Research laboratories and pilot lines polish small batches of silicon wafers to flatten oxide and metal films. Their runs are too short for a fully automatic line, but the results must carry over to one. They need a semi-automatic chemical-mechanical polishing system. An operator hands it one wafer at a time; the machine polishes the wafer on a turning, slurry-fed pad, keeps the pad fit for use and gives the wafer back wet. It stands in a clean room, and pad, drives and wiring must all be reachable for service.

The maker builds special machinery, with its own sheet-metal, welding, machining, grinding and assembly shops. It buys in moulding, casting, forging, extrusion, plastics fabrication, coating and catalogue parts.

| Item | Target or limit |
|---|---|
| Volume | 25 machines a year |
| Wafer | 200 mm, 0.725 mm thick, SEMI M1 |
| Output | at least 8 wafers an hour with a 3-minute polish |
| Pressure on the wafer | up to 60 kPa; centre, mid-radius and edge set separately |
| Non-uniformity of removal | at most 6 % |
| Speed of pad and wafer | up to 180 rpm each |
| Pad surface | at most 70 °C |
| Size, doors shut | 1.7 m wide, 2.0 m deep, 2.5 m high |
| Dry mass | at most 1,700 kg |
| Liquids | silica and alumina slurries, pH 2 to 11; deionised water |
| Safety | opening any door takes the torque off every drive |
| Electrical supply | 400 V three-phase, 32 A |
| Compressed air | 0.5 to 0.6 MPa |
| Cooling water | 4 l/min at 20 °C |
| Exhaust | 200 m³/h through a 150 mm duct at the roof |
| Drains | 40 mm hose; slurry and rinse water kept apart |

## Design

## What 60 kPa means for the machine

At 60 kPa a 200 mm wafer takes 0.06 × 31,416 = 1.9 kN. The wafer also needs a ring round it, or friction drags it out sideways. A ring of 250 mm outside and 201.2 mm bore has 17,300 mm² of face, so at the same pressure it adds 1.0 kN. The total is 2.9 kN, and I design for 3.4 kN.

I assume a friction coefficient of up to 0.5. With the head's axis up to 140 mm from the pad's centre, the platen needs 0.5 × 2.9 × 140 = 203 N m at the brief's limit and 238 N m at the design load. Friction heat at 180 rpm is about 0.5 × 2.9 kN × 2.36 m/s = 3.4 kW.

## One straight line from tray to pad

The head travels in a straight line over a load tray, an unload tray and the platen. A single shared tray would save the 290 mm between the two. But a clean wafer would then be laid where the last one dripped slurry, and 1.7 m of width has room for both.

A steel bridge behind the head carries it. Two beams, one on each side of the head, would avoid the overhang, but the front one would hang across the doorway, between the operator and the head. The single beam pays with a twist of 3.4 kN × 0.38 m = 1.3 kN m. In its 300 × 150 × 8 section that is only 2 MPa of shear. The columns lean more: if one 150 × 110 × 6 column took the whole moment over its 398 mm, it would bend by 0.4 mrad. The head therefore has to find the pad's plane by itself.

Bridge and platen housing are both bolted to a 25 mm stainless deck, which closes the force path and parts the wet chamber from the platen's drive.

## A pad just large enough

The pad is 508 mm across. The head works 125 mm off centre and oscillates by 15 mm, so the wafer's edge reaches a radius of 240 mm. A 460 mm pad would let it run 10 mm off. The ring does overhang the 508 mm pad by up to 11 mm, which I accept. At the other end the wafer stays about 10 mm clear of the centre, so a screw can sit there under the pad.

The platen is two 25 mm aluminium plates with four rings of cooling water between them, anodised. It turns in two angular contact bearings whose middles are 109 mm apart; the off-centre load puts 3.4 × 140 / 109 = 4.4 kN on each, and thrust, friction and the belt's pull come on top.

A gear motor in line with the shaft would block the end where the water enters. The 6 kW servo therefore stands beside it, with a 5:1 gearhead and a 2:1 toothed belt: 28.6 × 10 = 286 N m, or about 265 after losses.

## Air presses the wafer

A rigid carrier plate cannot change the pressure at the edge without changing it at the centre. A moulded silicone membrane can. Its walls divide the wafer's back at radii of 50 and 75 mm into three air zones. A fourth chamber above presses the ring down through a rolling diaphragm. It acts on about 21,400 mm², so 2.9 kN takes 136 kPa. Four passages through the spindle feed the chambers.

A rod with a thin flexure centres the head's base and lets it tilt by about a degree, far more than the bridge leans. Two loose pins drive it round. The retaining ring is PEEK, bonded to stainless steel.

The lift needs only two heights, so an air cylinder drives it onto adjustable hard stops. A 100 mm bore gives 0.5 × 7,854 = 3.9 kN at the lowest supply pressure, above the 3.4 kN that pushes back. A rod lock holds the head if the air fails.

## Keeping the pad alive

A 108 mm diamond disk on a swinging arm dresses the pad. Beside the head it can only work from a radius of 35 mm outwards. Once the head is over a tray, the arm swings on to 41° and the disk's edge passes 11 mm beyond the centre. Between uses the disk stands in a rinse cup.

## Two liquids, two drains

The basin is a polypropylene weldment. A 550 mm splash ring keeps slurry inside; the floor falls to one drain within it and to another outside. At 60 °C polypropylene outgrows the steel deck by about 0.5 %, or 7 mm over the basin's 1,324 mm, so its screws sit in slots that point at the unload tray. The slurry arm is PVDF, and the pedestals and centring rings are PVC.

Filtered air enters through the roof and leaves through a duct that draws at deck level.

## Processes for 25 machines a year

This volume pays for few tools. Doors, panels and corner covers are 1.5 mm steel, laser-cut, folded and powder coated; their shapes are plain pans and corner folds. The frames are welded stainless tube, and only their pads are machined afterwards. The deck and the basin's floor go on the portal mill. The two main spindles and their housings are turned, with ground bearing seats. Only the membrane and the diaphragm are moulded, because their thin lips and beads cannot be cut from sheet. The platen's plates, the head's base and the conditioner's arm are anodised, then lacquered outside with a fluoropolymer that cures below 150 °C and so spares their temper; seats, threads, seal faces and the face under the pad are masked.

Motors, cylinders, guides, ball screw, bearings, belts, rotary unions, valves, controls, pad and diamond disk are bought.

## Order of assembly

1. Weld the base; fit casters and deck.
2. Grind each main spindle's spacer to its own housing and bearings, then fit the platen drive.
3. Fit the basin, then the platen, closed and leak-tested on the bench, and the trays.
4. Bolt on the bridge; add carriage, lift, spindle and head.
5. Fit conditioner and slurry arm.
6. Lower the hood frame over them; fit the electrical and fluid panels, then pipes and wires.
7. Hang covers, doors and panels, and close the roof.

## Check against the brief

- **Volume, 25 a year:** met; only two rubber parts need moulds.
- **Wafer:** met; the ring's bore leaves 0.6 mm a side round 200 mm. Three nozzles in each tray keep the wafer wet.
- **Output:** to be tested. Traverse and lift moves take about 17 s, polishing 180 s and the door locks' delay 20 s of the 450 s allowed, which leaves some 230 s for handling, rinsing and dressing.
- **Pressure:** met by calculation. The zones' supply is limited to 90 kPa and the ring chamber's to 180 kPa, and the lift presses with 3.9 kN before friction, against the 2.9 kN it needs.
- **Non-uniformity:** to be tested.
- **Speed:** met for each drive by itself; both reach 200 rpm at rated motor speed (2,000 / 10 and 3,000 / 15). At full pressure it holds only while head and platen turn the same way at similar speeds and the pad stays below 70 °C.
- **Pad temperature:** probably missed at full pressure and speed; to be tested. If the water took all 3.4 kW it would warm by 12 K, but the heat must first pass through the pad. At 0.2 W/(m·K), 50 K across its 3 mm drives only 0.7 kW through its 0.2 m², and 0.5 l/min of slurry takes at most 1.7 kW. An infrared thermometer over the pad must slow platen and head before 70 °C, at the cost of removal rate, to which the buyer has yet to agree. Its place and its cable on the moving slide have to be worked out; the model doesn't have it, and can't be released without it.
- **Size:** met; 1,515 × 1,802 × 2,196 mm over isolator, buttons, ports and lamp.
- **Mass:** about 1,400 kg by estimate; to be weighed. The four casters are rated at 500 kg each.
- **Liquids:** to be tested. Bare anodised aluminium, on the platen's rim, the head's base and the conditioner's arm, would be the most doubtful surface at both ends of the pH range. Its oxide lasts only from about pH 4 to 9, so all three carry a fluoropolymer lacquer over it wherever slurry reaches them. A scratch would bare the oxide, so the lacquer is looked over at each change of pad. The two eye-bolt threads in the platen's rim stay bare and need plastic plugs, which the model doesn't have.
- **Safety:** met in the circuit. Switches on all eight doors open a relay that takes the torque off all five drives. Without torque the platen coasts: I estimate 1.5 kg m² with the motor, and at 180 rpm an assumed drag of 3 N m needs 1.5 × 18.8 / 3 = 9 s to stop it. Switches alone would let a hand in before that. Magnetic locks therefore hold the six doors of the wet chamber, and a safe timer in the relay frees them only 20 s after the torque is off. Stopping times are to be tested, and the timer must stay above the longest. Each lock holds its door only near the top, so it is also to be tested whether a pull can bend the lower corner open far enough for a hand; if it can, each of these doors needs a second lock at its foot. The locks keep their state without current, so after a power failure these doors stay shut until the supply is back. The electrical bay's two doors carry the same part as a switch alone, its magnet never set, so the wiring can always be reached. The pull-off lower panels have no switches, so the platen's belt has its own guard.
- **Electrical supply:** met; the busiest phase carries 14.5 + 4.8 = 19.3 A. That holds only if the supply has a neutral for the 230 V units, which the brief doesn't name. I'll ask for one; failing that, a transformer has to be added.
- **Air:** met; the forces above hold at 0.5 MPa.
- **Cooling water:** connected as given; its effect is tested with the pad temperature.
- **Exhaust:** met; 200 m³/h runs at about 3 m/s in the 150 mm duct and at 5 m/s in the flat one inside that leads to it.
- **Drains:** missed so far. There are two separate 40 mm outlets, but water that rinses the pad leaves with the slurry, and slurry still on the head or wafer leaves with the rinse water of the trays. I must ask the buyer whether he can treat both mixtures; if not, changeover valves at the outlets have to be worked out, which the model doesn't have.
- **Service:** met as drawn; six doors, the front ones 684 mm wide, open on the 508 mm pad and the head, pull-off panels on the platen's drive and two rear doors on the wiring.
- **Clean room:** open; the brief names no class. Once the buyer gives it, the particles that the electrical bay's two fans blow into the room have to be measured against it.

Three trade-offs remain. The head's spindle has only about 33 N m, so with the head turning against the platen I estimate that only a third of full force is usable. This stays open: if the buyer needs more that way, the head must get a stronger motor, gearhead and belt. The pad's middle is dressed only between wafers. And each main spindle needs its own measured spacer, which slows assembly and repair.

design.py (build123d, millimetres) builds the pieces and their assembly, and ends with product, the parts list, where each made piece names the folder of its shop programs. Its other words: bodies: what moves as one, the first standing still; joins: how the copies of a body hold; joints: a tree, each at 0 in the pose drawn; stops: copies that meet at the end of a range; loops: pins that close a linkage; couples: gears, screws, belts and cables; springs: their two ends; cables: drawn only; order: each copy with the way it comes from, and how far; show: about six seconds of the product at work; bends: pressed aside as the other moves; yearly: how many are made in a year; spec: the ratings, loads, sizes and flows of such a product; drives: what moves each axis; tools: tool points with their payload. Part 1 of 8:

FILE: design.py
"""Semi-automatic chemical-mechanical polisher for 200 mm wafers: one platen, one three-zone head, two trays."""

import math
from collections import defaultdict, namedtuple
from itertools import pairwise

from build123d import *


# ---------------------------------------------------------------- Sizes: skin
WIDTH, DEPTH, HEIGHT = 1480, 1750, 1900
SKIRT_Z, WAIST_Z, DECK_Z, BAY_SEAM_Z = 100, 945, 960, 895
SKIN, PAN_DEPTH, STAND_OFF = 1.5, 24, 30  # sheet, depth of doors and panels, skin to frame
CORNER, SEAM, MEETING_GAP = 51, 4, 2
SIDE_MID_Y = 705  # where the side doors meet
FRONT_HALF = WIDTH / 2 - CORNER - SEAM
SIDE_HALF = SIDE_MID_Y - CORNER - SEAM
FRONT_LEAF, SIDE_LEAF = FRONT_HALF - MEETING_GAP / 2, SIDE_HALF - MEETING_GAP / 2
BAY_COVER = DEPTH - SIDE_MID_Y - SIDE_HALF - SEAM
ROOF = 2
ROOF_HOLE = 6.5  # for M5: wide enough for the scatter of the welded frame's and the filter's holes
DOOR_Z, PANEL_Z = (DECK_Z, HEIGHT), (SKIRT_Z, WAIST_Z)
CORNER_Z = (DECK_Z, HEIGHT - ROOF)
UPPER_BAY_Z, LOWER_BAY_Z = (BAY_SEAM_Z + SEAM / 2, HEIGHT - ROOF), (SKIRT_Z, BAY_SEAM_Z - SEAM / 2)
SERVICE_Z, SERVICE_SCREW_Z, PORT_Z, PORT_SCREW_Z = (344, DECK_Z - SEAM), (400, 830), (SKIRT_Z, 340), (190, 310)  # rear panels
BAND_HIGH, BAND = 45, 1  # trim strip bonded along the waist
FRONT_WINDOW, SIDE_WINDOW, SIDE_WINDOW_X = (304, 496), (260, 496), 10
PANE, PANE_LAP, PANE_FRAME, TAPE = 5, 30, 2, 6
PULL, PULL_BODY, PULL_MOUTH = (130, 84), (118, 72), (84, 34)
PULL_FROM_SEAM, PANEL_PULL_Z = 104, 777
LATCH, LATCH_BODY, LATCH_Z = (28, 78), (24, 72), 717
FRONT_LATCH_X, SIDE_LATCH_X = 247, 237  # from the middle of a panel
LATCH_PIVOT, LATCH_ARM, LATCH_SWING = (0, -41, -14), 6, 35  # the pivot lies square over the hook's bearing point
LATCH_GRIP_Y = (-14, 33)
CUT_PLAY = 0.4  # round snap-in hardware
KEEPER, KEEPER_Z = (105, 30, 4), 662
PIN_PITCH, PIN_D, PIN_LONG = 440, 8.5, 20  # each lower panel hangs on its upper two pins; the lower two have wide holes
PIVOT_INSET, PIVOT_DEPTH, KNUCKLE_R, HINGE_Y, DOOR_SWING = 13, 9, 5.5, 300, 125  # concealed hinges
HINGE_ARM, HINGE_LONG, HINGE_FOOT = 40, 70, (-8, -2)  # the foot from the pin; it lies on the inner face of a post
STRAP_Z, STRAP_DROP = DECK_Z + 120, 60  # each door's earth strap hangs in a loop under the lower hinge
STRAP_PLAN = ((15, 58), (45, 58), (75, 30), (75, SKIN))  # its corners from post to door, measured from the door's edge and face
INTERLOCK_X, INTERLOCK_SCREWS, GASKET = 70, [(-32, 0), (32, 0)], (12, 8)
GASKET_LAP, MEETING_SEAL = 6, (3, 930, 12)  # the gasket laps onto the deck's edge; a strip shuts the gap between two doors
CATCH, CATCH_AT = (130, 24, 5.8), (130, 956)  # magnetic catches, in the gap under the front doors
MAGNET, MAGNET_POLE, MAGNET_Z = (140, 16, STAND_OFF - SKIN - 0.2), 40, 984  # a double catch on the sill behind each pair of side doors
LOCK_X, LOCK_D, LOCK_NOSE, LOCK_CAM, LOCK_SQUARE, LOCK_SWING = 43, 22, (4, 13), (20, 40, 4), 8, 90  # a key lock in each door of the electrical bay
STUD, STUD_BASE = (4, 12), (20, 1)  # spot-welded studs that leave the outer face clean
STUD_SEAT = -SKIN - STUD_BASE[1]
COVER_BOSS, BOSS_INSET, BOSS_PITCH = (40, 12), 10, 480
CONSOLE, CONSOLE_AT = (316, 580), (-392, 1433)
CONSOLE_PLATE, CONSOLE_BOX, CONSOLE_STUD_X = (390, 610, 2), (328, 590, 70), 177
CONSOLE_GLAND_AT = (110, 250)
CONSOLE_LOOP_R, CONSOLE_DROP = 40, 150  # the console's cable hangs in a loop so far under its gland, and pays out as the door opens
SCREEN, DISPLAY, SCREEN_BODY, SCREEN_Y = (305, 231), (236, 176), (288, 214), 91
BUTTON_PITCH, BUTTON_ROWS, BUTTON_D = 80, (-108, -201), 22
FAN_D, FAN_Y, FAN_Z, FAN_PITCH = 104, 1585, (1568, 1712), 105
ISOLATOR_Z, BAY_STOP_Z = 1480, 1600  # in the left bay cover, the stop button for work at the rear
LAMP_AT, LAMP_D, LAMP_TIER, LAMP_TIER_Z = (-571, 100), 58, 40, 176
EXHAUST_AT, EXHAUST_D = (0, 1220), 150  # takes a 150 mm duct
EXHAUST_BOX, EXHAUST_DUCT = (220, 210, 55), (60, 200, 2)
EXHAUST_DUCT_Z = (DECK_Z + 10, HEIGHT - ROOF - EXHAUST_BOX[2])  # it draws from deck level, behind the basin
ROOF_FILTER, ROOF_FILTER_Y, FILTER_FRAME = (1220, 305, 30), 360, 15  # clean air falls from it past trays and pad to the exhaust duct
CASTER_X, CASTER_Y, CASTER_PLATE, CASTER_PITCH = 660, (80, 1600), (90, 90, 8), 70
WHEEL_AT, CASTER_FOOT_X = (-32, 0, 28 - SKIRT_Z), 24

# ---------------------------------------------------------------- Sizes: frame, deck and basin
BASE_TUBE, HOOD_TUBE, TUBE_WALL, TUBE_CORNER = 60, 40, 5, 7.5  # the wall takes an M5 thread
LOCK_DEPTH = STAND_OFF + HOOD_TUBE + 0.1  # the cam of a door lock lies behind the middle post
FRAME_X, FRAME_Y, BULKHEAD_Y = WIDTH / 2 - STAND_OFF, (STAND_OFF, DEPTH - STAND_OFF), 2 * SIDE_MID_Y - STAND_OFF
CASTER_PAD, DECK, DECK_PAD = (100, 100, 10), 25, (44, 44, 15)
BASE_Z = (SKIRT_Z + CASTER_PAD[2], DECK_Z - DECK - DECK_PAD[2])
HOOD_Z = (DECK_Z, HEIGHT - ROOF)
BEARER_Y, ROOF_RAIL_Y = (330, 875), (170, 950)  # cross rails under deck and roof
BULKHEAD, BULKHEAD_GLAND_AT = 2, (635, 370)
CABLE_HOLE, FLOOR_HOLES = 60, [(-570, 1520), (0, 1520), (570, 1520)]
DRIP_TRAY, DRIP_TRAY_AT, BAY_TRAY, BAY_TRAY_Y = (600, 1330, 25), (340, 717), (1410, 270, 25), 1520
DRIP_RIDGE, DRIP_GAP, DRIP_LIP = (110, 20), 4, 25  # the ridge over the gap between the front trays; its eaves over their rims; the fluid plate's lip
GUTTER, GUTTER_X, GUTTER_FALL = (500, 110, 10), 284, 4  # under the liquid ports; it falls by so many degrees into the bay's tray
TRAY_RIM_Z = BASE_Z[0] + BASE_TUBE + DRIP_TRAY[2]
LEAK_SENSOR_AT = ((-90, 1250), (110, 1250), (-60, 1470))
LINE_TRAY, LINE_TRAY_X, LINE_TRAY_Y = (120, 40), -95, (BEARER_Y[0] - BASE_TUBE / 2, BULKHEAD_Y)  # under the deck
TROUGH, TROUGH_X, TROUGH_Y, CHANNEL_SHEET = (38, 24), -660, (280, 1170), 2  # under the roof
BASIN_X, BASIN_Y, BASIN_FLOOR, BASIN_SHEET, BASIN_WALL, BASIN_MARGIN = 662, (102, 862), 30, 8, 28, 26
BASIN_TAB_X = (-400, 240)  # between the bridge's feet
BASIN_GROWTH, BASIN_SLOT, SLEEVE_D, SLEEVE_FLANGE = 0.006, 9, 8.5, (18, 1.5)  # at 60 C the basin has outgrown the deck by 0.53 %; it slides under the sleeves of its screws
DRAIN_AT, DRAIN_D = ((72, 733), (-622, 133)), 40  # slurry and rinse water, each at the foot of its fall
DRAIN_LONG, DRAIN_TOP, DRAIN_HOLE, WET_PORT_D = 90, 5, 50, 30
SLURRY_FALL, RINSE_FALL, FALL_TOP = (1, 1, 0), (-0.6, 0.6, 0), 27.5  # degrees about x, y and z: the floor falls 1 in 40 inside the curb, 1 in 68 outside
SPLASH_D, SPLASH_WALL, SPLASH_TOP, CURB_HIGH = 550, 5, 135, 25
PLATEN_COLLAR_D, POST_COLLAR_D, CURB_D = 250, 114, SPLASH_D + 2 * SPLASH_WALL + 4  # the splash ring stands inside the curb
WELD_SEAT, WELD_SEAT_PLAY, WALL_SEAT = 2, 0.5, 10  # grooves in the floor locate walls, collars and curb for welding
EYE_BOLT_PITCH = (1200, 1000)  # four M12 holes for lifting the deck

# ---------------------------------------------------------------- Sizes: platen (z from the deck's top)
WAFER_D, WAFER = 200, 0.725  # SEMI M1
# The head, pedestals and centring rings for 150 mm wafers are change parts, and are left out
HEAD_LINE_Y, PLATEN_X, LOAD_X, UNLOAD_X = 560, 245, -475, -185
PLATEN_D, PAD_TOP, PAD, PLATEN_PLATE = 508, 120, 3, 25
PLATEN_AT, PLATEN_SEAT = (PLATEN_X, HEAD_LINE_Y, DECK_Z), PAD_TOP - PAD - 2 * PLATEN_PLATE
COOLING_RINGS, COOLING_GROOVE, COOLING_PORTS, COOLING_BORE = (85, 125, 175, 205), (14, 8), ((-14, 0), (14, 0)), 8
PLATEN_INNER_SCREWS, HUB_SCREWS = (150, 6, 30), (52, 6, 30)  # radius, count, first angle
PLATEN_CAP, HEAD_ROOM = (130, 14), (15, 9)  # flush under the pad, with a pocket over each hub screw's head
CAP_LAND, CAP_PLAY, CAP_BOSS, CAP_CROWN = 3, 0.05, (24, 9), 4.5  # a short land centres the cap; its crown stands clear over the boss for its screw
CAP_DOWEL, CAP_DOWEL_AT = (6, 12), (0, 32)
BEARINGS = {"7214": (70, 125, 24), "7012": (60, 95, 18), "6008": (40, 68, 15), "6004": (20, 42, 12)}
PRELOAD = {"7214": 0.02, "7012": 0.015}  # the spacer is ground so much under the housing's measured land plus the rings' stand-out, within 0.004: about 2.4 and 1.4 kN
GREASE_SEALS, GREASE_ROOM = {"7214": (90, 125, 12), "7012": (75, 95, 10)}, 5  # at each spindle's dry end; spent grease gathers between bearing and seal
GREASE_DAMS, GREASE_FEEDS = {"7214": (87, -76, -64), "7012": (71, 210, 220)}, {"7214": (-82, -56), "7012": (204, 225)}  # bore, from, to; z of the nipples
NIPPLE_THREAD, PLUG_THREAD = (6, 5.5), (5, 10)  # diameter and length
PLATEN_HOUSING_D, PLATEN_HOUSING_Z, PLATEN_SPIGOT_D = 160, (-130, 20), 50
PLATEN_RECESS, SPIGOT_RELIEF = 4, 0.3  # the spigot ends short of its recess's floor, so that the platen seats on the hub's flange alone
PLATEN_BARREL_D, PLATEN_BEARING_Z = PLATEN_HOUSING_D - 2, (PLATEN_HOUSING_Z[0] + GREASE_SEALS["7214"][2] + GREASE_ROOM, PLATEN_HOUSING_Z[1])
PLATEN_PULLEY_Z, PLATEN_PULLEY_BORE, DRIVE_PLATE_Z, HANGER_PITCH = (-206, -146), 60, (-240, -225), 190
HANGER_D, TENSION_LUG, TENSION_LUG_Y = 40, (20, 10, 22), -55
BELT_GUARD_Y, BELT_GUARD_Z, LID_LAP, LID_SCREW_X = (-112, 462), (-222, BASE_Z[1] - BASE_TUBE - DECK_Z - SKIN), 6, (-85, 85)
PLATEN_OUTPUT_D, HEAD_OUTPUT_D, LARGE_KEY, SMALL_KEY = 40, 22, (12, 8, 50), (6, 6, 25)  # the gearheads' shafts and keys
PLATEN_KEY, SPINDLE_KEY, SWEEP_KEY = (18, 11, 50), (16, 10, 28), (5, 5, 20)  # DIN 6885
WATER_SEAL, HUB_SEAL, RIM_SEAL, WATER_STAY_Y, STAY_SCREW_X = (12, 2), (130, 2), (440, 3), 235, (-15, 15)
Belt = namedtuple("Belt", "pitch small large centres wide thick under")
PLATEN_BELT = Belt(8, 36, 72, 341, 50, 2.6, 0.7)  # 1120-8M-50
HEAD_BELT = Belt(5, 40, 60, 141.6, 25, 1.7, 0.6)  # 535-5M-25
END_CAP_D, END_CAP, UNION_FLANGE, UNION_D, UNION_Z = 90, 14, 10, 60, (25, 125)  # rotary unions

# ---------------------------------------------------------------- Sizes: bridge (x along it, y up, z forward from the rails' seat)
LIFT, LANDING = 200, 2  # on its stops the head stands so low that the pad holds the ring up in its float
HEAD_AT = (LOAD_X, HEAD_LINE_Y, DECK_Z + PAD_TOP - LANDING + LIFT)  # parked, raised over the load tray
RAIL_SEAT_Y, BRIDGE_Z, BEAM_END = 825, HEAD_AT[2] + 250, 4
BEAM, BEAM_X, COLUMN, COLUMN_X, COLUMN_FOOT = (300, 150, 8), (-686, 500), (150, 110, 6), (-545, 385), (230, 150, 20)
FOOT_DOWEL, FOOT_DOWEL_X = (10, 40), 97  # one in each foot locates the bridge
RAIL_PAD, RAIL_Y, RAIL_X, RAIL_PITCH = 40, 110, (-640, 300), 60
BEAM_Y, BEAM_TOP = RAIL_SEAT_Y + RAIL_PAD + BEAM[1] / 2, BRIDGE_Z + BEAM[0] / 2
Guide = namedtuple("Guide", "rail_wide rail_high wide long high screws")
GUIDE_25, GUIDE_20 = Guide(23, 22, 48, 84, 40, (35, 35)), Guide(20, 17.5, 44, 78, 30, (36, 32))
SCREW_D, SCREW_LEAD, SCREW_Z, SCREW_X, SUPPORT_SEAT = 25, 5, 10, (-525, 200), -24
JOURNAL_D, FIXED_SUPPORT, FREE_SUPPORT, BUFFER, NUT_BRACKET = 20, 35, 20, 20, 40
TRAVERSE_MOTOR_X, MOTOR_WALL, MOTOR_HEEL, COUPLING = 335, 10, 18, 50  # the heel takes the motor's lower screws
CARRIAGE_WIDE, CARRIAGE_Y, CARRIAGE, BLOCK_X = 280, (-315, 305), 25, 80
LIFT_RAIL_X, LIFT_RAIL_Y, LIFT_BLOCK_Y, LIFT_STOP = 112, (-260, 200), (-10, 150), (70, 30, 60)
STOP_SCREW_Z, STOP_SCREW_OUT = 45, 5  # two screws set the landing for the pad's thickness and the ring's wear
LIFT_CYLINDER_Y, LIFT_CYLINDER_AXIS, LIFT_LUG_Y, LIFT_PORT_Y, ROD_LOCK_PORT_Y = (-40, 345), 60, (20, 325), (92, 370), 50
CONDUIT_AT, BEAM_HOLE, BEAM_HOLE_Y = (84, 235), 25, 80  # where lines pass carriage and beam end
CONDUIT_D, CONDUIT_THREAD, CONDUIT_BEND, CONDUIT_BEND_R = 32, 32, (85, 115), 60  # the bend reaches so far to the left and back
CONDUIT_LOOP_R, CONDUIT_CLAMP_X, CONDUIT_CLAMP_SCREWS = 150, 170, [(0, -27), (0, 27)]
LIFT_SLACK, LIFT_ARCH_R, LIFT_BOW = LIFT / 2 + 5, 40, 150  # the lines to the slide arch so far over their outlet, and so reach at both ends of the lift; the tubes' radius; the cables' crown from the outlet
CONDUIT_LANE_Y = RAIL_SEAT_Y - GUIDE_25.high + CONDUIT_BEND[1] + 2 * CONDUIT_LOOP_R
CONDUIT_TRAY_X, CONDUIT_TRAY_Y, CONDUIT_TRAY, CONDUIT_TRAY_HIGH = (-660, 490), (880, 1260), 3, 30
POLISH_OFFSET, OSCILLATION, OVERRUN = 125, 15, 5  # head's axis from the platen's
POLISH_TRAVEL = PLATEN_X - POLISH_OFFSET - LOAD_X
TRAVERSE = [-OVERRUN, POLISH_TRAVEL + OSCILLATION + OVERRUN]
BELLOWS_HALF, BELLOWS_Z, BELLOWS_FOLD, BELLOWS_FOLDS = 168, (-52, 63), 18, 20
GREASE_PAN_REACH, GREASE_PAN_HIGH, GREASE_PAN_WALL = 66, 35, 5  # from the carriage's face and lower edge

# ---------------------------------------------------------------- Sizes: head and its drive (z from the retaining ring's face)
HEAD_D, RING_BORE, RING, BACKING_TOP = 250, 201.2, 8, 24  # wafer pocket 200
MEMBRANE_Z, FLAP, LIP, ZONE_R, CLAMP_Z = (0.8, 3.8), 1, 0.5, (50, 75), (9, 18)
LIP_RELIEF = 2  # over the flaps and the rim, so that the face rises as the retaining ring wears
ZONE_CLAMP_R, EDGE_CLAMP_R = 62, 86  # screws and air ports
ZONE_LAND, EDGE_LAND, BEAD, BEAD_GROOVE = 8, 8, (2, 2.6), (3.2, 2)  # widths of the clamp rings' lands; wide and high
CHAMBER_D, CHAMBER_FLOOR, DIAPHRAGM_Z, FLOAT = 186, 32, (51, 52), 3
DIAPHRAGM_BEAD_R, DIAPHRAGM_ROLL, HOUSING_D, STOP_LIP = (70, 96), 7, 146, (136, 5)  # the lip's bore and thickness
GIMBAL_D, GIMBAL_ROD_D, GIMBAL_TOP, GIMBAL_SCREW_R, BUSH_Z, DRIVE_PIN = 112, 16, 38, 48, (42, 84), (8, 24)
DRIVE_BUSH = (12, 9, 12)  # outside, bore, long: with 0.5 a side the pins take only torque, and the base tilts by a degree
BARB_AXIS, BARB_REACH, ZONE_LOOP_R = 3, 9, 30  # the zones' tubes lie in level arcs in the ring chamber
ZONE_PORT_ANGLES = (90, 270)  # so far round from the housing's barbs that both tubes reach with the base 90 down
HOUSING_TOP, HEAD_TOP, HEAD_FLANGE_D, HEAD_PIN_R, HEAD_PIN_D, COVER_HIGH = 64, 100, 96, 36, 6, 16
AIR_PORT_R, AIR_BORE, AIR_SEAL, CENTRE_SEAL, GIMBAL_SEAL = 21, 3.3, (6, 1.5), (26, 1.5), (82, 1.5)
ZONE_SEAL, ROD_SEAL, ROD_GROOVE, ROD_SEAL_Z, HOUSING_UNDER, COVER_RECESS = (4, 1), (12, 2), (12.7, 2.65), 72, 46, 10
AIR_STAY_Y, SLIP_SENSOR_AT, SLIP_SENSOR_D = -80, (100, -150), 12
FOOT_Z, FOOT_Y, SLIDE_LEG, CHEEK = (170, 195), (-200, 170), (56, 20, 245), (16, 250)
SPINDLE_HOUSING_D, SPINDLE_HOUSING_Z, HEAD_PULLEY_Z, HEAD_PULLEY_BORE = 120, (150, 265), (280, 314), 56
SPINDLE_BEARING_Z = (SPINDLE_HOUSING_Z[0], SPINDLE_HOUSING_Z[1] - GREASE_SEALS["7012"][2] - GREASE_ROOM)
SPINDLE_FLANGE_D, SPINDLE_BARREL_D, SPINDLE_CAP_D, SPINDLE_CAP, SPINDLE_CAP_ROOM = 160, SPINDLE_HOUSING_D - 0.1, SPINDLE_HOUSING_D - 1, 18, (78, 10)
CASE_WIDE, CASE_Y, CASE_Z, CASE_WALLS, CASE_FLOOR = 148, (-195, 65), (262, 322), (15, 8), 270  # round the head's belt
CASE_SCREWS, MOTOR_PLATE, MOTOR_PLATE_PITCH = (54, 4, 45), 12, 190
HEAD_GUARD_TOP, HEAD_GUARD_SEAM = 560, -20

# ---------------------------------------------------------------- Sizes: conditioner, trays and slurry arm (z from the deck's top)
SWEEP_AT, SWEEP, ARM_REACH, ARM_TILT, ARM_DROP = (590, 960), 41, 485, 5, 0.2  # the arm drops to follow a worn or thin pad
SWEEP_BESIDE_HEAD = 32  # the controller's limit until the head is back over a tray; then the disk runs on, 11 past the pad's centre
SWEEP_BEARING_TOP, YOKE_Z, ARM_PIVOT_Z, ARM_TAIL, PIVOT_D = 140, (160, 174), 215, 100, 12
ARM_TUBE, ARM_END, SPIGOT, YOKE_WIDE = (50, 40, 3), 45, 50, 90
SWEEP_SLACK = 85  # the lines from bulkhead to yoke bow inward so far, and draw straighter as it sweeps
YOKE_COVER_Y, YOKE_COVER_HIGH, CLIP, CLIP_REACH = (-40, 135), 92, 1, 12
SWEEP_BORE, SWEEP_MOTOR_Z, SWEEP_COUPLING_Z, BELL_TOP, BELL_FLANGE, BELL_SCREWS = 84, -112, -91, 4 - DECK, (108, 10), (48, 3, 45)
SWEEP_KEY_Z, ARM_CYLINDER_LONG, ARM_PORT_Z = (32, 59), 90, (-38, -80, -10)  # the keys from the motor's face; rod side, cap side and rod lock
NOSE_D, NOSE_Z, DISK_BEARING_Z, DISK_KEY, DISK_KEY_Z = 84, (162, 247), (175, 213), (3, 3, 12), 17.5  # the key from the motor's face
DISK_D, DISK, DISK_HOLDER, DISK_GIMBAL, MOTOR_COVER_Z, MOTOR_CABLE_HOLE = 108, 8, 10, 6, (94, 98), 11
TRAY_D, TRAY_TOP, PEDESTAL_Z, PEDESTAL_D, FILM, TRAY_LIFT = 280, 112, (77, 89), 195, 1, 30
TRAY_WALL, STEM_D, STEM_COLLAR, FILM_CHANNEL, FINGER_NOTCH = 8, 20, (44, 37), (130, 3), 30
TRAY_PAD, CUP_FOOT_D, CUP_BORE = (48, 128), 60, 8.5  # each tray stands on three pads, so wide and so far out, and drains between them
TRAY_PILOT_D, TRAY_PILOT, TRAY_ROOM = 32, 8, 4  # the unload tray is centred in the deck; the load tray has room to move with the basin
TRAY_BORES = [(TRAY_PILOT_D + TRAY_ROOM, LOAD_X, HEAD_LINE_Y), (TRAY_PILOT_D, UNLOAD_X, HEAD_LINE_Y)]
CENTRING_D, CENTRING_Z, CENTRING_LEDGE, CENTRING_FLOAT = 276, (86, 135), 116, 3
WAFER_PLAY, HEAD_PLAY, CENTRING_WINDOW = 0.2, 0.1, (103, 40, 24)  # a side, in the centring ring; radius, width and angle of its finger windows
TRAY_NOZZLES, TRAY_NOZZLE_TOP, NOZZLE_SLOT = (113, 3, 30), 106, (50, 20)
FINGER_PLACES = (3, 90)  # count and first angle: midway between the nozzles
NOZZLE_THREAD = 20  # two diameters long, in plastics; the nozzles go in with PTFE tape
WET_TUBE, BARB_D, TRAY_NOZZLE_TAIL, ARM_NOZZLE_TAIL = 6.35, 4.6, BASIN_FLOOR + DECK + 20, 36  # the tube's bore is 4.35
COMPACT, COMPACT_LONG, COMPACT_PITCH, ROD_OUT = 46, 62, 34, 10  # 32 mm compact cylinder
COMPACT_PORT_Z, TRAY_ROD = (-10, 10 - COMPACT_LONG), ROD_OUT + COMPACT_LONG + TRAY_LIFT + 14
SLURRY_AT, SLURRY_POST_D, SLURRY_ANGLE, SLURRY_SWING = (235, 200), 30, -10, 90
SLURRY_ARM_Z, SLURRY_ARM_WIDE, SLURRY_ARM_LONG, SLURRY_BOSS_D, SLURRY_EAR = (170, 212), 44, 295, 70, 52
SLURRY_EAR_X = (-15, 10)  # the thicker ear takes the clamp screw's thread
SLURRY_STOP, SLURRY_STOP_R, SLURRY_STOP_OUT = FOOT_DOWEL, 24, 9  # the pin stands so far out of the post's shoulder
SLURRY_STOP_Z = SLURRY_ARM_Z[0] + SLURRY_STOP_OUT - SLURRY_STOP[1]
SLURRY_LOOP, ARM_TUBE_Z, STEM_FITTING = (64, 152.5), 42, (11, 11)  # radius and angle of the tubes' arch over the post; their height on the arm
SLURRY_NOZZLES, RINSE_NOZZLES = [(9, 282), (0, 263)], [(-9, 239), (-9, 196)]
CENTRE_NOZZLE, NOZZLE_BALL, NOZZLE_BALL_Z = (-9, 283), 10, 13  # the last on the rinse line, swivelled at the pad's centre

# ---------------------------------------------------------------- Sizes: electrical and fluid bays (seen from the rear)
ELECTRIC_PLATE, PLATE_SPACER = (1200, 920, 5), 16
DRIVE_ROW_Z, DIN_RAIL_Z, DUCT_Z, DIN_RAIL_LONG, DUCT_LONG, DUCT_SLOTS = 1720, (1400, 1160), (1540, 1270, 1050), 860, 1080, 40
DUCT, RISER_X = (40, 60, 2), 570
DUCT_FIXING, DUCT_SCREWS, RISER_SCREWS = (9, 5.5), (-500, 0, 500), (-200, 200)  # slots in a duct's floor, and their places from its middle
BOARD, BOARD_CORNER, BOARD_AT, BOARD_HOLES = (100, 120, 1.6), 2, (485, 1400), (90, 110)
BOARD_PLUGS = [  # the terminal that each is wired to, its x and its edge: supply, outputs, pressures, load cell, leaks
    (("Signal terminals-1", 5), -32, -1), (("IO module-4", -3), 22, -1), (("Signal terminals-2", 8), -24, 1), (("Signal terminals-1", 12), 3, 1), (("Signal terminals-2", 12), 27, 1)]
FLUID_PLATE, FLUID_PLATE_Z = (1400, 440, 5), 600
FLUID_ROWS_Y = (-100, 120)
MANIFOLD, MANIFOLD_AT, MANIFOLD_X = (200, 120, 36), (-220, 130), (66, 22, -22, -66)  # one station for each chamber of the head
PRESSURE_VALVE_Y, VACUUM_VALVE_Y, VENT_VALVE_Y, OUTLET_Y = 38, 11, -16, -40
GALLERY_D, SUPPLY_Z, VALVE_SEAT_Z, CHAMBER_LINE_Z, FITTING_HIGH = 4.2, 8, 16, 19.5, 16
PORT_ROW_Z, EARTH_AT, EARTH_STACK = 250, (FRAME_X - HOOD_TUBE / 2, 1480), (3, 1, 0.7)  # collar, lug and washer on the frame's earth stud
UNIT_FLANGE = 32  # by which the back of a unit that two screws hold on a plate is higher than its body
DRIVE_UNITS = {  # wide, high, deep, grams, what is bought
    "Line filter": (60, 220, 90, 1400, "mains filter 3 x 400 V 36 A, with neutral"),
    "Platen drive": (130, 250, 200, 4600, "servo drive 400 V 6 kW with safe torque off and braking resistor"),
    "Head drive": (60, 168, 185, 1400, "servo drive 230 V 750 W with safe torque off"),
    "Traverse drive": (40, 168, 170, 1000, "servo drive 230 V 400 W with safe torque off"),
    "Sweep drive": (40, 168, 135, 800, "servo drive 230 V 200 W with safe torque off"),
    "Disk drive": (45, 110, 80, 300, "brushless driver 24 V 50 W with safe torque off")}
RAIL_DEVICES = {  # wide, high, deep, terminals a side, grams, what is bought
    "Main breaker": (72, 86, 70, 4, 500, "circuit breaker 4-pole 400 V 32 A, 30 mA residual current, type B"),
    "Platen breaker": (54, 86, 70, 3, 360, "circuit breaker 3-pole 400 V 20 A"),
    "Branch breaker": (54, 86, 70, 3, 360, "circuit breaker 3-pole 400 V 10 A"),
    "Contactor": (45, 86, 92, 4, 500, "contactor 4-pole 400 V 32 A, 24 V coil, mirror contact"),
    "Power supply": (86, 125, 128, 4, 1500, "power supply 230 V to 24 V 480 W"),
    "Circuit protector": (42, 100, 110, 8, 250, "electronic circuit breaker 24 V, eight channels of 1 to 6 A"),
    "Safety relay": (45, 100, 114, 8, 300, "configurable safety relay 24 V, two channels, four safety contacts of 6 A, and a safe output that comes on 1 to 300 s after they open"),
    "Controller": (130, 100, 80, 16, 550, "programmable controller 24 V 12 W with RS485 and fieldbus"),
    "IO module": (45, 100, 80, 6, 190, "input and output module 24 V 3 W, digital and analogue"),
    "Mains terminals": (102, 60, 48, 10, 250, "terminal blocks 10 x 6 mm2, 800 V 41 A"),
    "Earth terminals": (102, 60, 48, 10, 300, "earth terminal blocks 10 x 6 mm2"),
    "Safe terminals": (52, 56, 46, 8, 90, "terminal blocks 8 x 2.5 mm2, 24 A"),
    "Signal terminals": (156, 56, 46, 24, 260, "terminal blocks 24 x 2.5 mm2, 24 A")}
FLUID_UNITS = {  # wide, high, deep, stations, grams, what is bought
    "Air service unit": (150, 150, 70, 3, 1300, "lockable dump valve, filter-regulator and mist separator G3/8, 10 bar"),
    "Exhaust valve": (60, 90, 60, 1, 600, "monitored safety exhaust valve 3/2 G1/4 with soft start, 24 V 3 W"),
    "Pressure limiters": (100, 100, 56, 2, 700, "two locked air regulators with relief valves: 90 kPa, relief 100; 180 kPa, relief 200"),
    "Pressure regulator": (260, 100, 56, 5, 1750, "five electro-pneumatic regulators with their own inlets on one base, 24 V 15 W, 0 to 10 V, with pressure sensors"),
    "Cylinder valves": (130, 90, 55, 5, 900, "solenoid valve island, three 5/3 with throttles and two 3/2, 24 V 1 W"),
    "Vacuum ejector": (30, 110, 50, 1, 200, "vacuum ejector -85 kPa with silencer and 24 V blocking valve"),
    "Water trap": (60, 130, 66, 1, 350, "vacuum water separator with 24 V drain valve"),
    "Pedestal valves": (44, 90, 50, 2, 260, "solenoid valves 2 x vacuum, vent or rinse water, with vacuum switches, 24 V 2 W"),
    "Coolant valve": (60, 90, 56, 1, 750, "stainless solenoid valve 2/2 G3/8, 24 V 6 W, with flow and temperature sensor"),
    "Water valves": (264, 90, 56, 6, 1400, "PFA diaphragm valve manifold 6 x 1/4 inch, 24 V 2 W, with flow sensor"),
    "Slurry valves": (90, 90, 56, 2, 500, "pinch valves 2 x 6.35 mm tube, 24 V 4 W")}
LIFT_VALVE, ROD_LOCK_VALVE, TRAY_VALVES, ARM_VALVE, TWIN_PORTS = 0, 1, (2, 3), 4, (-8, 8)  # stations of the island; a 5/3 has two outlets
PORTS = {  # x and hole of each bulkhead union
    "cooling in": (-480, 20), "cooling out": (-420, 20), "slurry 1": (-300, 12), "slurry 2": (-250, 12), "water": (-180, 20),
    "slurry drain": (-70, 48), "air": (150, 20), "rinse drain": (330, 48), "data": (500, 12), "mains": (570, 40)}

# ---------------------------------------------------------------- Sizes: standard parts
# Screws on whatever moves, and on the drives, are set with medium thread locker.
PITCH = {3: 0.5, 4: 0.7, 5: 0.8, 6: 1, 8: 1.25, 10: 1.5, 12: 1.75, 16: 2}
CLEARANCE = {3: 3.4, 4: 4.5, 5: 5.5, 6: 6.6, 8: 9, 10: 11, 12: 13.5, 16: 17.5}
CAP_HEAD = {3: (5.5, 2.5), 4: (7, 3), 5: (8.5, 4), 6: (10, 5), 8: (13, 6), 10: (16, 8), 12: (18, 10), 16: (24, 14)}  # across, key
BUTTON_HEAD = {4: (7.6, 2.5), 5: (9.5, 3), 6: (10.5, 4), 8: (14, 5), 10: (17.5, 6)}
SCREW_STANDARD = {"Cap": "ISO4762", "Button": "ISO7380", "Countersunk": "ISO10642", "Vented": "vented countersunk screw", "Set": "ISO4026"}
WASHERS = {6: (6.4, 12, 1.6), 12: (13, 24, 2.5)}
END_WASHERS = {"Large end washer": (10, 52, 5), "Small end washer": (8, 32, 4)}  # thread, across, thick
CIRCLIPS = {30: (28.6, 36, 1.5)}  # by shaft: groove, across, thick
LOCK_NUTS = {"7214": ("KM14", 92, 12, 2), "7012": ("KM12", 80, 11, 2), "6008": ("KM8", 58, 9, 1.5), "6004": ("KM4", 32, 6, 1)}  # across, thick, pitch
UNIONS = {  # by thread: piece, bore, what is bought
    12: ("Small union", 6.5, "bulkhead tube gland M12 for 6.35 mm tube"), 20: ("Medium union", 13, "bulkhead tube gland M20 for 12 to 12.7 mm tube"),
    40: ("Cable gland", CONDUIT_D, "conduit gland M40 x 1.5 with strain relief"), 48: ("Drain union", 40, "bulkhead drain union M48 for 40 mm hose")}
GLAND_D, GLAND_LINES = 40, {"Console gland": (5, 8, 5, 5), "Beam gland": (8, 3, 3), "Conditioner gland": (3, 6, 4, 5, 5, 6)}  # an insert grips and seals each line
MILL_RADIUS, HUB_PLAY = 7.5, 0.02  # of milled inside corners, and of a keyed hub on its shaft
SEAT_SPARE, WAIST_RAMP = 4, 2  # a bearing's seat runs on to centre the spacer, then falls to the shaft's waist
SEAL_LEAD = {90: 5, 85: 5, 75: 5, 70: 4, 48: 3.5, 25: 2.5}  # by seal land: a cone so long and so much smaller opens the lip, to ISO 6194
PRESS = 0.02  # by which a bearing's seat and a dowel's reamed hole are under size
JOURNAL_PRESS, CONTACT_ANGLE = 0.01, 40  # by which a journal is over size; of the angular contact bearings
STAND_OUT = (0.9 * JOURNAL_PRESS + 0.75 * PRESS) / math.tan(math.radians(CONTACT_ANGLE))  # the fits push a pair's inner rings so far apart; taken from each spindle's measured fits
UP, DOWN, LEFT, RIGHT, FRONT, BACK = (0, 0, 1), (0, 0, -1), (-1, 0, 0), (1, 0, 0), (0, -1, 0), (0, 1, 0)
SIDES = (-1, 1)
CUT = Mode.SUBTRACT


# ================================================================ Patterns and features
def mid(ends):
    return (ends[0] + ends[1]) / 2


def length(ends):
    return ends[1] - ends[0]


def about(middle, size):
    return (middle - size / 2, middle + size / 2)


def grown(sizes, by):
    return tuple(size + by for size in sizes)


def polar(r, angle):
    return (r * math.cos(math.radians(angle)), r * math.sin(math.radians(angle)))


def circle(r, count, first=0):
    return [polar(r, first + 360 * k / count) for k in range(count)]


def corners(wide, high, at=(0, 0)):
    return [(x, y) for x in about(at[0], wide) for y in about(at[1], high)]


def diagonal(pitch, at=(0, 0)):
    return corners(pitch, pitch, at)[::3]


def row(ends, count):
    return [ends[0] + length(ends) * k / (count - 1) for k in range(count)]


def level(points, z):
    return [(x, y, z) for x, y in points]


def facing(at, way):
    """A place at this point whose z points along way."""
    return Plane(origin=at, z_dir=way).location


def block(x, y, z, r=0, mode=Mode.ADD):
    """A rectangle with corner radius r, extruded along z. Each size is (from, to), or a width about 0."""
    x, y, z = (sorted(size) if isinstance(size, tuple) else about(0, size) for size in (x, y, z))
    with BuildSketch(Plane.XY.offset(z[0])) as outline:
        with Locations((mid(x), mid(y))):
            RectangleRounded(length(x), length(y), r) if r else Rectangle(length(x), length(y))
    extrude(outline.sketch, amount=length(z), mode=mode)


def rod(d, x=0, y=0, z=0, mode=Mode.ADD):
    """A circle extruded along the one axis that is given as (from, to)."""
    start, end = (Vector(*(v[k] if isinstance(v, tuple) else v for v in (x, y, z))) for k in (0, 1))
    with BuildSketch(Plane(origin=start, z_dir=end - start)) as outline:
        Circle(d / 2)
    extrude(outline.sketch, amount=(end - start).length, mode=mode)


def rods(d, points, z, mode=Mode.ADD):
    """A pattern of circles extruded along z."""
    with BuildSketch(Plane.XY.offset(z[0])) as outline:
        with Locations(*points):
            Circle(d / 2)
    extrude(outline.sketch, amount=length(z), mode=mode)


def slots(long, wide, points, z, angle=0, plane=Plane.XY):
    """A pattern of round-ended slots."""
    with BuildSketch(plane.offset(z[0])) as outline:
        with Locations(*points):
            SlotOverall(long, wide, rotation=angle)
    extrude(outline.sketch, amount=length(z), dir=plane.z_dir, mode=CUT)


def prism(points, z, plane=Plane.XY, mode=Mode.ADD):
    """A polygon extruded along the plane's normal."""
    with BuildSketch(plane.offset(z[0])) as outline:
        Polygon(*points, align=None)
    extrude(outline.sketch, amount=length(z), dir=plane.z_dir, mode=mode)


def hexagon(flats, z, mode=Mode.ADD):
    prism(circle(flats / math.sqrt(3), 6), z, mode=mode)


def steps(z, *lands):
    """The (diameter, z) points of a stepped profile that starts at z; each land is (diameter, z of its end)."""
    points = []
    for d, end in lands:
        points += [(d, z), (d, end)]
        z = end
    return points


def turned(outside, inside=None, edge=0.5):
    """A profile of (diameter, z) points revolved about z, its square outer edges chamfered. inside: a bore, or a profile."""
    if not isinstance(inside, list):
        inside = steps(outside[0][1], (inside or 0, outside[-1][1]))
    points = [Vector(d / 2, z) for d, z in (*outside, *reversed(inside))]
    profile = []
    for before, point, after in zip(points[-1:] + points, points, points[1:] + points[:1]):
        a, b = point - before, after - point
        square = edge and point.X > 0 and min(a.length, b.length) > 2.5 * edge and a.normalized().cross(b.normalized()).Z > 0.999
        profile += [point - a.normalized() * edge, point + b.normalized() * edge] if square else [point]
    with BuildSketch(Plane.XZ) as section:
        Polygon(*profile, align=None)
    revolve(section.sketch, Axis.Z)


def groove(inner, outer, z, points=((0, 0),), mode=CUT):
    """Ring grooves in a face."""
    with BuildSketch(Plane.XY.offset(z[0])) as outline:
        with Locations(*points):
            Circle(outer / 2)
            Circle(inner / 2, mode=CUT)
    extrude(outline.sketch, amount=length(z), mode=mode)


def inside_corners(part, points):
    """Rounds the upright edges at these points, as an end mill leaves them."""
    fillet([part.edges().filter_by(Axis.Z).sort_by_distance(point)[0] for point in points], MILL_RADIUS)


def seal_groove(bore, cord, face, points=((0, 0),), way=1):
    """Face grooves that squeeze an O-ring by a quarter; way is -1 in a face that looks down."""
    groove(bore - 0.4 * cord, bore + 2.4 * cord, tuple(sorted((face, face - way * 0.75 * cord))), points)


def folded(line, thick, z, plane=Plane.XY, radius=None):
    """Sheet bent along a line, the metal on its left, extruded along the plane's normal."""
    radius = radius or thick
    points = [Vector(p) for p in line]
    normals = [Vector(0, 0, 1).cross(b - a).normalized() * thick for a, b in zip(points, points[1:])]
    inner = [p + (a + b) / (1 + a.dot(b) / thick ** 2) for p, a, b in zip(points, [Vector(), *normals], [*normals, Vector()])]
    with BuildSketch(plane.offset(z[0])) as section:
        Polygon(*points, *reversed(inner), align=None)
        for k in range(1, len(points) - 1):
            outer_corner, inner_corner = (points[k], inner[k]) if normals[k - 1].cross(normals[k]).Z > 0 else (inner[k], points[k])
            fillet(section.vertices().sort_by_distance(outer_corner)[0], radius + thick)
            fillet(section.vertices().sort_by_distance(inner_corner)[0], radius)
    extrude(section.sketch, amount=length(z), dir=plane.z_dir)


def pan(wide, high, deep=PAN_DEPTH, lip=0):
    """A sheet with its face on z = 0 and four flanges folded back; lip turns the two upright ones outward."""
    for across, along, plane, out in ((wide / 2, high, Plane.XZ, lip), (high / 2, wide, Plane.YZ, 0)):
        half = [(across + out, SKIN - deep), (across, SKIN - deep), (across, 0)] if out else [(across, -deep), (across, 0)]
        folded(half + [(-u, v) for u, v in reversed(half)], SKIN, about(0, along - 4 * SKIN), plane)


def box_section(wide, high, wall, long, corner=None):
    """Rectangular hollow section along z, about its middle."""
    corner = corner or 2 * wall
    block(wide, high, long, r=corner)
    block(wide - 2 * wall, high - 2 * wall, long, r=corner - wall, mode=CUT)


ScrewHole = namedtuple("ScrewHole", "kind d depth at way sunk")
SCREW_HOLES = defaultdict(list)  # of each piece, in its own coordinates: Stage.screw enters them with their screws


def screw_holes(name, part, clearance=CLEARANCE):
    """The tapped, clear, counterbored and countersunk holes of a piece. A tap that would leave a thin floor goes through."""
    drills, cones = defaultdict(list), defaultdict(list)
    for hole in SCREW_HOLES[name]:
        place, pitch = facing(hole.at, hole.way), PITCH[hole.d]
        if hole.kind == "tapped":
            floor = hole.depth + 2 * pitch + 0.3 * hole.d + 1
            blind = part.is_inside((place * Pos(0, 0, floor)).position)
            drills[hole.d, hole.depth if blind else floor].append(place)
            if blind:
                drills[hole.d - pitch, hole.depth + 2 * pitch].append(place)
        else:
            drills[clearance[hole.d], hole.depth].append(place)
        if hole.kind == "countersunk":
            cones[2.24 * hole.d].append(place)
        if hole.sunk:
            drills[CAP_HEAD[hole.d][0] + 1, hole.sunk].append(place * Pos(0, 0, -hole.sunk))
    for (d, depth), places in drills.items():
        with Locations(*places):
            Cylinder(d / 2, depth, align=(Align.CENTER, Align.CENTER, Align.MIN), mode=CUT)
    for d, places in cones.items():
        with Locations(*places):
            Cone(d / 2, 0, d / 2, align=(Align.CENTER, Align.CENTER, Align.MIN), mode=CUT)


def plain_plate(name, x, y, z, r=0):
    with BuildPart() as plate:
        block(x, y, z, r)
        screw_holes(name, plate.part)
    return plate.part


def plain_ring(name, outer, inner, z, edge=0.5):
    with BuildPart() as ring:
        turned(steps(z[0], (outer, z[1])), inner, edge)
        screw_holes(name, ring.part)
    return ring.part


def frame_tube(name, size, long, mitred=False):
    """The short side of a mitred one is +x."""
    with BuildPart() as tube:
        box_section(size, size, TUBE_WALL, long, TUBE_CORNER)
        for end in SIDES if mitred else ():
            prism([(-size / 2, end * long / 2), (size / 2, end * long / 2), (size / 2, end * (long / 2 - size))], about(0, size), Plane.XZ, CUT)
        screw_holes(name, tube.part)
    return tube.part


# ================================================================ Frame and deck
def make_base_side_rail():
    return frame_tube("Base side rail", BASE_TUBE, length(FRAME_Y), mitred=True)


def make_base_cross_rail():
    return frame_tube("Base cross rail", BASE_TUBE, 2 * (FRAME_X - BASE_TUBE))


def make_drive_bearer():
    return frame_tube("Drive bearer", BASE_TUBE, 2 * (FRAME_X - BASE_TUBE))


def make_base_front_rail():
    return frame_tube("Base front rail", BASE_TUBE, 2 * FRAME_X, mitred=True)


def make_base_rear_rail():
    return frame_tube("Base rear rail", BASE_TUBE, 2 * FRAME_X, mitred=True)


def make_leg():
    return frame_tube("Leg", BASE_TUBE, length(BASE_Z) - 2 * BASE_TUBE)


def make_corner_leg():
    return frame_tube("Corner leg", BASE_TUBE, length(BASE_Z) - 2 * BASE_TUBE)


def make_bay_leg():
    return frame_tube("Bay leg", BASE_TUBE, length(BASE_Z) - 2 * BASE_TUBE)


def make_rear_leg():
    return frame_tube("Rear leg", BASE_TUBE, length(BASE_Z) - 2 * BASE_TUBE)


def make_rear_middle_leg():
    return frame_tube("Rear middle leg", BASE_TUBE, length(BASE_Z) - 2 * BASE_TUBE)


def make_caster_pad():
    return plain_plate("Caster pad", *CASTER_PAD[:2], (0, CASTER_PAD[2]), r=6)


def make_deck_pad():
    return plain_plate("Deck pad", *DECK_PAD[:2], (0, DECK_PAD[2]))


def make_hood_pad():
    return plain_plate("Hood pad", 28, 28, (0, DECK_PAD[2] + DECK))


def make_latch_keeper():
    return plain_plate("Latch keeper", *KEEPER[:2], (0, KEEPER[2]), r=3)


def make_panel_pin():
    """Its shoulder bears on the frame."""
    with BuildPart() as pin:
        turned([(PIN_D / 2, -STAND_OFF - PIN_LONG - 6), *steps(-STAND_OFF - PIN_LONG, (PIN_D, -STAND_OFF), (22, -SKIN))], edge=0)
    return pin.part


def make_side_sill():
    return frame_tube("Side sill", HOOD_TUBE, length(FRAME_Y), mitred=True)


def make_cross_sill():
    return frame_tube("Cross sill", HOOD_TUBE, 2 * FRAME_X, mitred=True)


def make_bulkhead_sill():
    return frame_tube("Bulkhead sill", HOOD_TUBE, 2 * (FRAME_X - HOOD_TUBE))


def make_side_header():
    return frame_tube("Side header", HOOD_TUBE, length(FRAME_Y), mitred=True)

def make_cross_header():
    return frame_tube("Cross header", HOOD_TUBE, 2 * FRAME_X, mitred=True)


def make_roof_rail():
    return frame_tube("Roof rail", HOOD_TUBE, 2 * (FRAME_X - HOOD_TUBE))


def make_bulkhead_header():
    return frame_tube("Bulkhead header", HOOD_TUBE, 2 * (FRAME_X - HOOD_TUBE))


def make_corner_post():
    return frame_tube("Corner post", HOOD_TUBE, length(HOOD_Z) - 2 * HOOD_TUBE)


def make_bulkhead_post():
    return frame_tube("Bulkhead post", HOOD_TUBE, length(HOOD_Z) - 2 * HOOD_TUBE)


def make_middle_post():
    """It stands behind the gap between the two doors of the electrical bay, and takes their locks' cams."""
    return frame_tube("Middle post", HOOD_TUBE, length(HOOD_Z) - 2 * HOOD_TUBE)


def wet_ports():
    """Where the spray nozzles and the rinse cup's feed pass down through basin and deck."""
    nozzles = [(x + u, HEAD_LINE_Y + v) for x in (LOAD_X, UNLOAD_X) for u, v in circle(*TRAY_NOZZLES)]
    return [*nozzles, (SWEEP_AT[0], SWEEP_AT[1] - ARM_REACH)]


def make_deck():
    through = (-DECK, 0)
    with BuildPart() as deck:
        block(2 * FRAME_X, (FRAME_Y[0], BULKHEAD_Y), through, r=6)
        rod(PLATEN_HOUSING_D, PLATEN_X, HEAD_LINE_Y, through, CUT)
        rod(SWEEP_BORE, *SWEEP_AT, through, CUT)
        for bore in TRAY_BORES:
            rod(*bore, through, CUT)
        rods(WET_PORT_D, wet_ports(), through, CUT)
        rod(24, *SLURRY_AT, through, CUT)
        rods(DRAIN_HOLE, DRAIN_AT, through, CUT)
        rods(FOOT_DOWEL[0] - PRESS, [(x + FOOT_DOWEL_X, BEAM_Y) for x in COLUMN_X], through, CUT)
        screw_holes("Deck", deck.part)
    return deck.part


def make_drip_tray():
    with BuildPart() as tray:
        pan(*DRIP_TRAY)
    return tray.part


def make_bay_drip_tray():
    with BuildPart() as tray:
        pan(*BAY_TRAY)
    return tray.part


def make_drip_ridge():
    """Welded between the middle legs, it sheds into the two front trays, which slide out under it."""
    wide, high = DRIP_RIDGE
    with BuildPart() as ridge:
        folded([(-wide / 2, 0), (0, high), (wide / 2, 0)], SKIN, (BASE_TUBE - BULKHEAD_Y, -FRAME_Y[0] - BASE_TUBE), Plane.XZ)
    return ridge.part


def make_port_gutter():
    """Seam-welded to the back of the port panel, it leads a leak at the ports over the rear rail."""
    wide, long, high = GUTTER
    with BuildPart() as gutter:
        folded([(-wide / 2, high), (-wide / 2, 0), (wide / 2, 0), (wide / 2, high)], SKIN, (-long, 0))
    return gutter.part


def make_tray_corner():
    """Square wire that is fused into a drip tray's open corner, from floor to rim."""
    return plain_plate("Tray corner", 2 * SKIN, 2 * SKIN, (-DRIP_TRAY[2], 0))


def line_channel(wide, high, y):
    """A channel along y with its edges on z = 0, slotted for cable ties."""
    with BuildPart() as channel:
        folded([(-wide / 2, 0), (-wide / 2, -high), (wide / 2, -high), (wide / 2, 0)], CHANNEL_SHEET, (-y[1], -y[0]), Plane.XZ)
        slots(wide - 20, 5, [(0, v) for v in row(about(mid(y), 800), 9)], (-high, CHANNEL_SHEET - high))
    return channel.part


def make_line_tray():
    return line_channel(*LINE_TRAY, LINE_TRAY_Y)


def make_roof_trough():
    return line_channel(*TROUGH, TROUGH_Y)


def make_leak_sensor():
    return plain_ring("Leak sensor", 36, 0, (0, 14), edge=2)


def make_caster():
    """Levelling caster: top plate, swivel and a cast housing with a window for the thumb wheel."""
    with BuildPart() as caster:
        block(*CASTER_PLATE[:2], (-CASTER_PLATE[2], 0), r=8)
        rod(78, z=(-18, 0))
        with BuildSketch(Plane.XY.offset(-18)):
            RectangleRounded(78, 72, 28)
        with BuildSketch(Plane.XY.offset(-84)):
            RectangleRounded(108, 72, 35)
        loft()
        block((-60, -2), 32, (-84, -36), mode=CUT)
        block((-6, 40), 80, (-58, -36), mode=CUT)
        rod(56, CASTER_FOOT_X, 0, (-58, -36), CUT)
        rod(16, CASTER_FOOT_X, 0, (-84, -30), CUT)
        rod(10, WHEEL_AT[0], (-16, 16), WHEEL_AT[2])
        screw_holes("Caster", caster.part)
    return caster.part


def make_caster_wheel():
    return plain_ring("Caster wheel", 52, 10.1, about(0, 28), edge=2)


def make_caster_foot():
    with BuildPart() as foot:
        turned(steps(-SKIRT_Z, (56, -86), (16, -32)), edge=1)
        rod(44, z=(-54, -40))
        rods(9, circle(22, 10), (-54, -40))
    return foot.part


# ================================================================ Skin
def cut_out(size, at=(0, 0), r=0):
    block(about(at[0], size[0]), about(at[1], size[1]), (-SKIN, 0), r, CUT)


def door_leaf(wide, hinge_side=1):
    """A door about its middle: the pan, two notches for the hinges and the opening for the pull."""
    pan(wide, length(DOOR_Z))
    for side in SIDES:
        block(about(hinge_side * wide / 2, 4 * SKIN), about(side * HINGE_Y, HINGE_ARM + 2), (-PAN_DEPTH, KNUCKLE_R - PIVOT_DEPTH), mode=CUT)
    cut_out(grown(PULL_BODY, CUT_PLAY)[::-1], (hinge_side * (PULL_FROM_SEAM - (wide + MEETING_GAP) / 2), 0))


def vent_slots(columns, rows, at):
    slots(60, 6, [(at[0] + x, at[1] + y) for x in row(about(0, 75 * (columns - 1)), columns) for y in row(about(0, 14 * (rows - 1)), rows)], (-SKIN, 0))


def make_control_door():
    with BuildPart() as door:
        door_leaf(FRONT_LEAF, hinge_side=-1)
        cut_out(CONSOLE, (CONSOLE_AT[0] + FRONT_HALF - FRONT_LEAF / 2, CONSOLE_AT[1] - mid(DOOR_Z)), r=1)
    return door.part


def make_window_door():
    with BuildPart() as door:
        door_leaf(FRONT_LEAF)
        cut_out(FRONT_WINDOW, r=1)
    return door.part


def make_side_door():
    with BuildPart() as door:
        door_leaf(SIDE_LEAF)
        cut_out(SIDE_WINDOW, (SIDE_WINDOW_X, 0), r=1)
    return door.part


def make_rear_door():
    x = LOCK_X - (FRONT_LEAF + MEETING_GAP) / 2
    with BuildPart() as door:
        door_leaf(FRONT_LEAF)
        rod(LOCK_D + CUT_PLAY, x, 0, (-SKIN, 0), CUT)
        block((x, x + LOCK_NOSE[1] + CUT_PLAY), LOCK_NOSE[0] + CUT_PLAY, (-SKIN, 0), mode=CUT)
    return door.part


def pane_studs(window):
    return [(x, y) for x in about(0, window[0] + 2 * TAPE + STUD_BASE[0] + 2) for y in row(about(0, window[1]), 3)]


def pane(window, thick, frame=False):
    with BuildPart() as sheet:
        block(*grown(window, 2 * PANE_LAP), (-thick, 0), r=5)
        if frame:
            block(*grown(window, 4), (-thick, 0), r=3, mode=CUT)
        rods(CLEARANCE[4] if frame else 6, pane_studs(window), (-thick, 0), CUT)
    return sheet.part


def glazing_tape(window):
    with BuildPart() as tape:
        block(*grown(window, 2 * TAPE), (STUD_SEAT, -SKIN))
        block(*window, (STUD_SEAT, -SKIN), mode=CUT)
    return tape.part


def make_front_pane_tape():
    return glazing_tape(FRONT_WINDOW)


def make_side_pane_tape():
    return glazing_tape(SIDE_WINDOW)


def make_console_tape():
    return glazing_tape(CONSOLE)


def make_front_pane():
    return pane(FRONT_WINDOW, PANE)


def make_side_pane():
    return pane(SIDE_WINDOW, PANE)


def make_front_pane_frame():
    return pane(FRONT_WINDOW, PANE_FRAME, frame=True)


def make_side_pane_frame():
    return pane(SIDE_WINDOW, PANE_FRAME, frame=True)


def lower_panel(wide, latch_x):
    with BuildPart() as panel:
        pan(wide, length(PANEL_Z))
        cut_out(grown(PULL_BODY, CUT_PLAY), (0, PANEL_PULL_Z - mid(PANEL_Z)))
        for side in SIDES:
            cut_out(grown(LATCH_BODY, CUT_PLAY), (side * latch_x, LATCH_Z - mid(PANEL_Z)))
    return panel.part


def make_front_panel():
    return lower_panel(FRONT_LEAF, FRONT_LATCH_X)


def make_side_panel():
    return lower_panel(SIDE_LEAF, SIDE_LATCH_X)


def make_service_panel():
    with BuildPart() as panel:
        pan(FRONT_LEAF, length(SERVICE_Z))
        vent_slots(5, 6, (0, 150))
        screw_holes("Service panel", panel.part)
    return panel.part


def make_port_panel():
    with BuildPart() as panel:
        pan(2 * FRONT_HALF, length(PORT_Z))
        for x, d in PORTS.values():
            rod(d + 0.5, x, PORT_ROW_Z - mid(PORT_Z), (-SKIN, 0), CUT)
        screw_holes("Port panel", panel.part)
    return panel.part
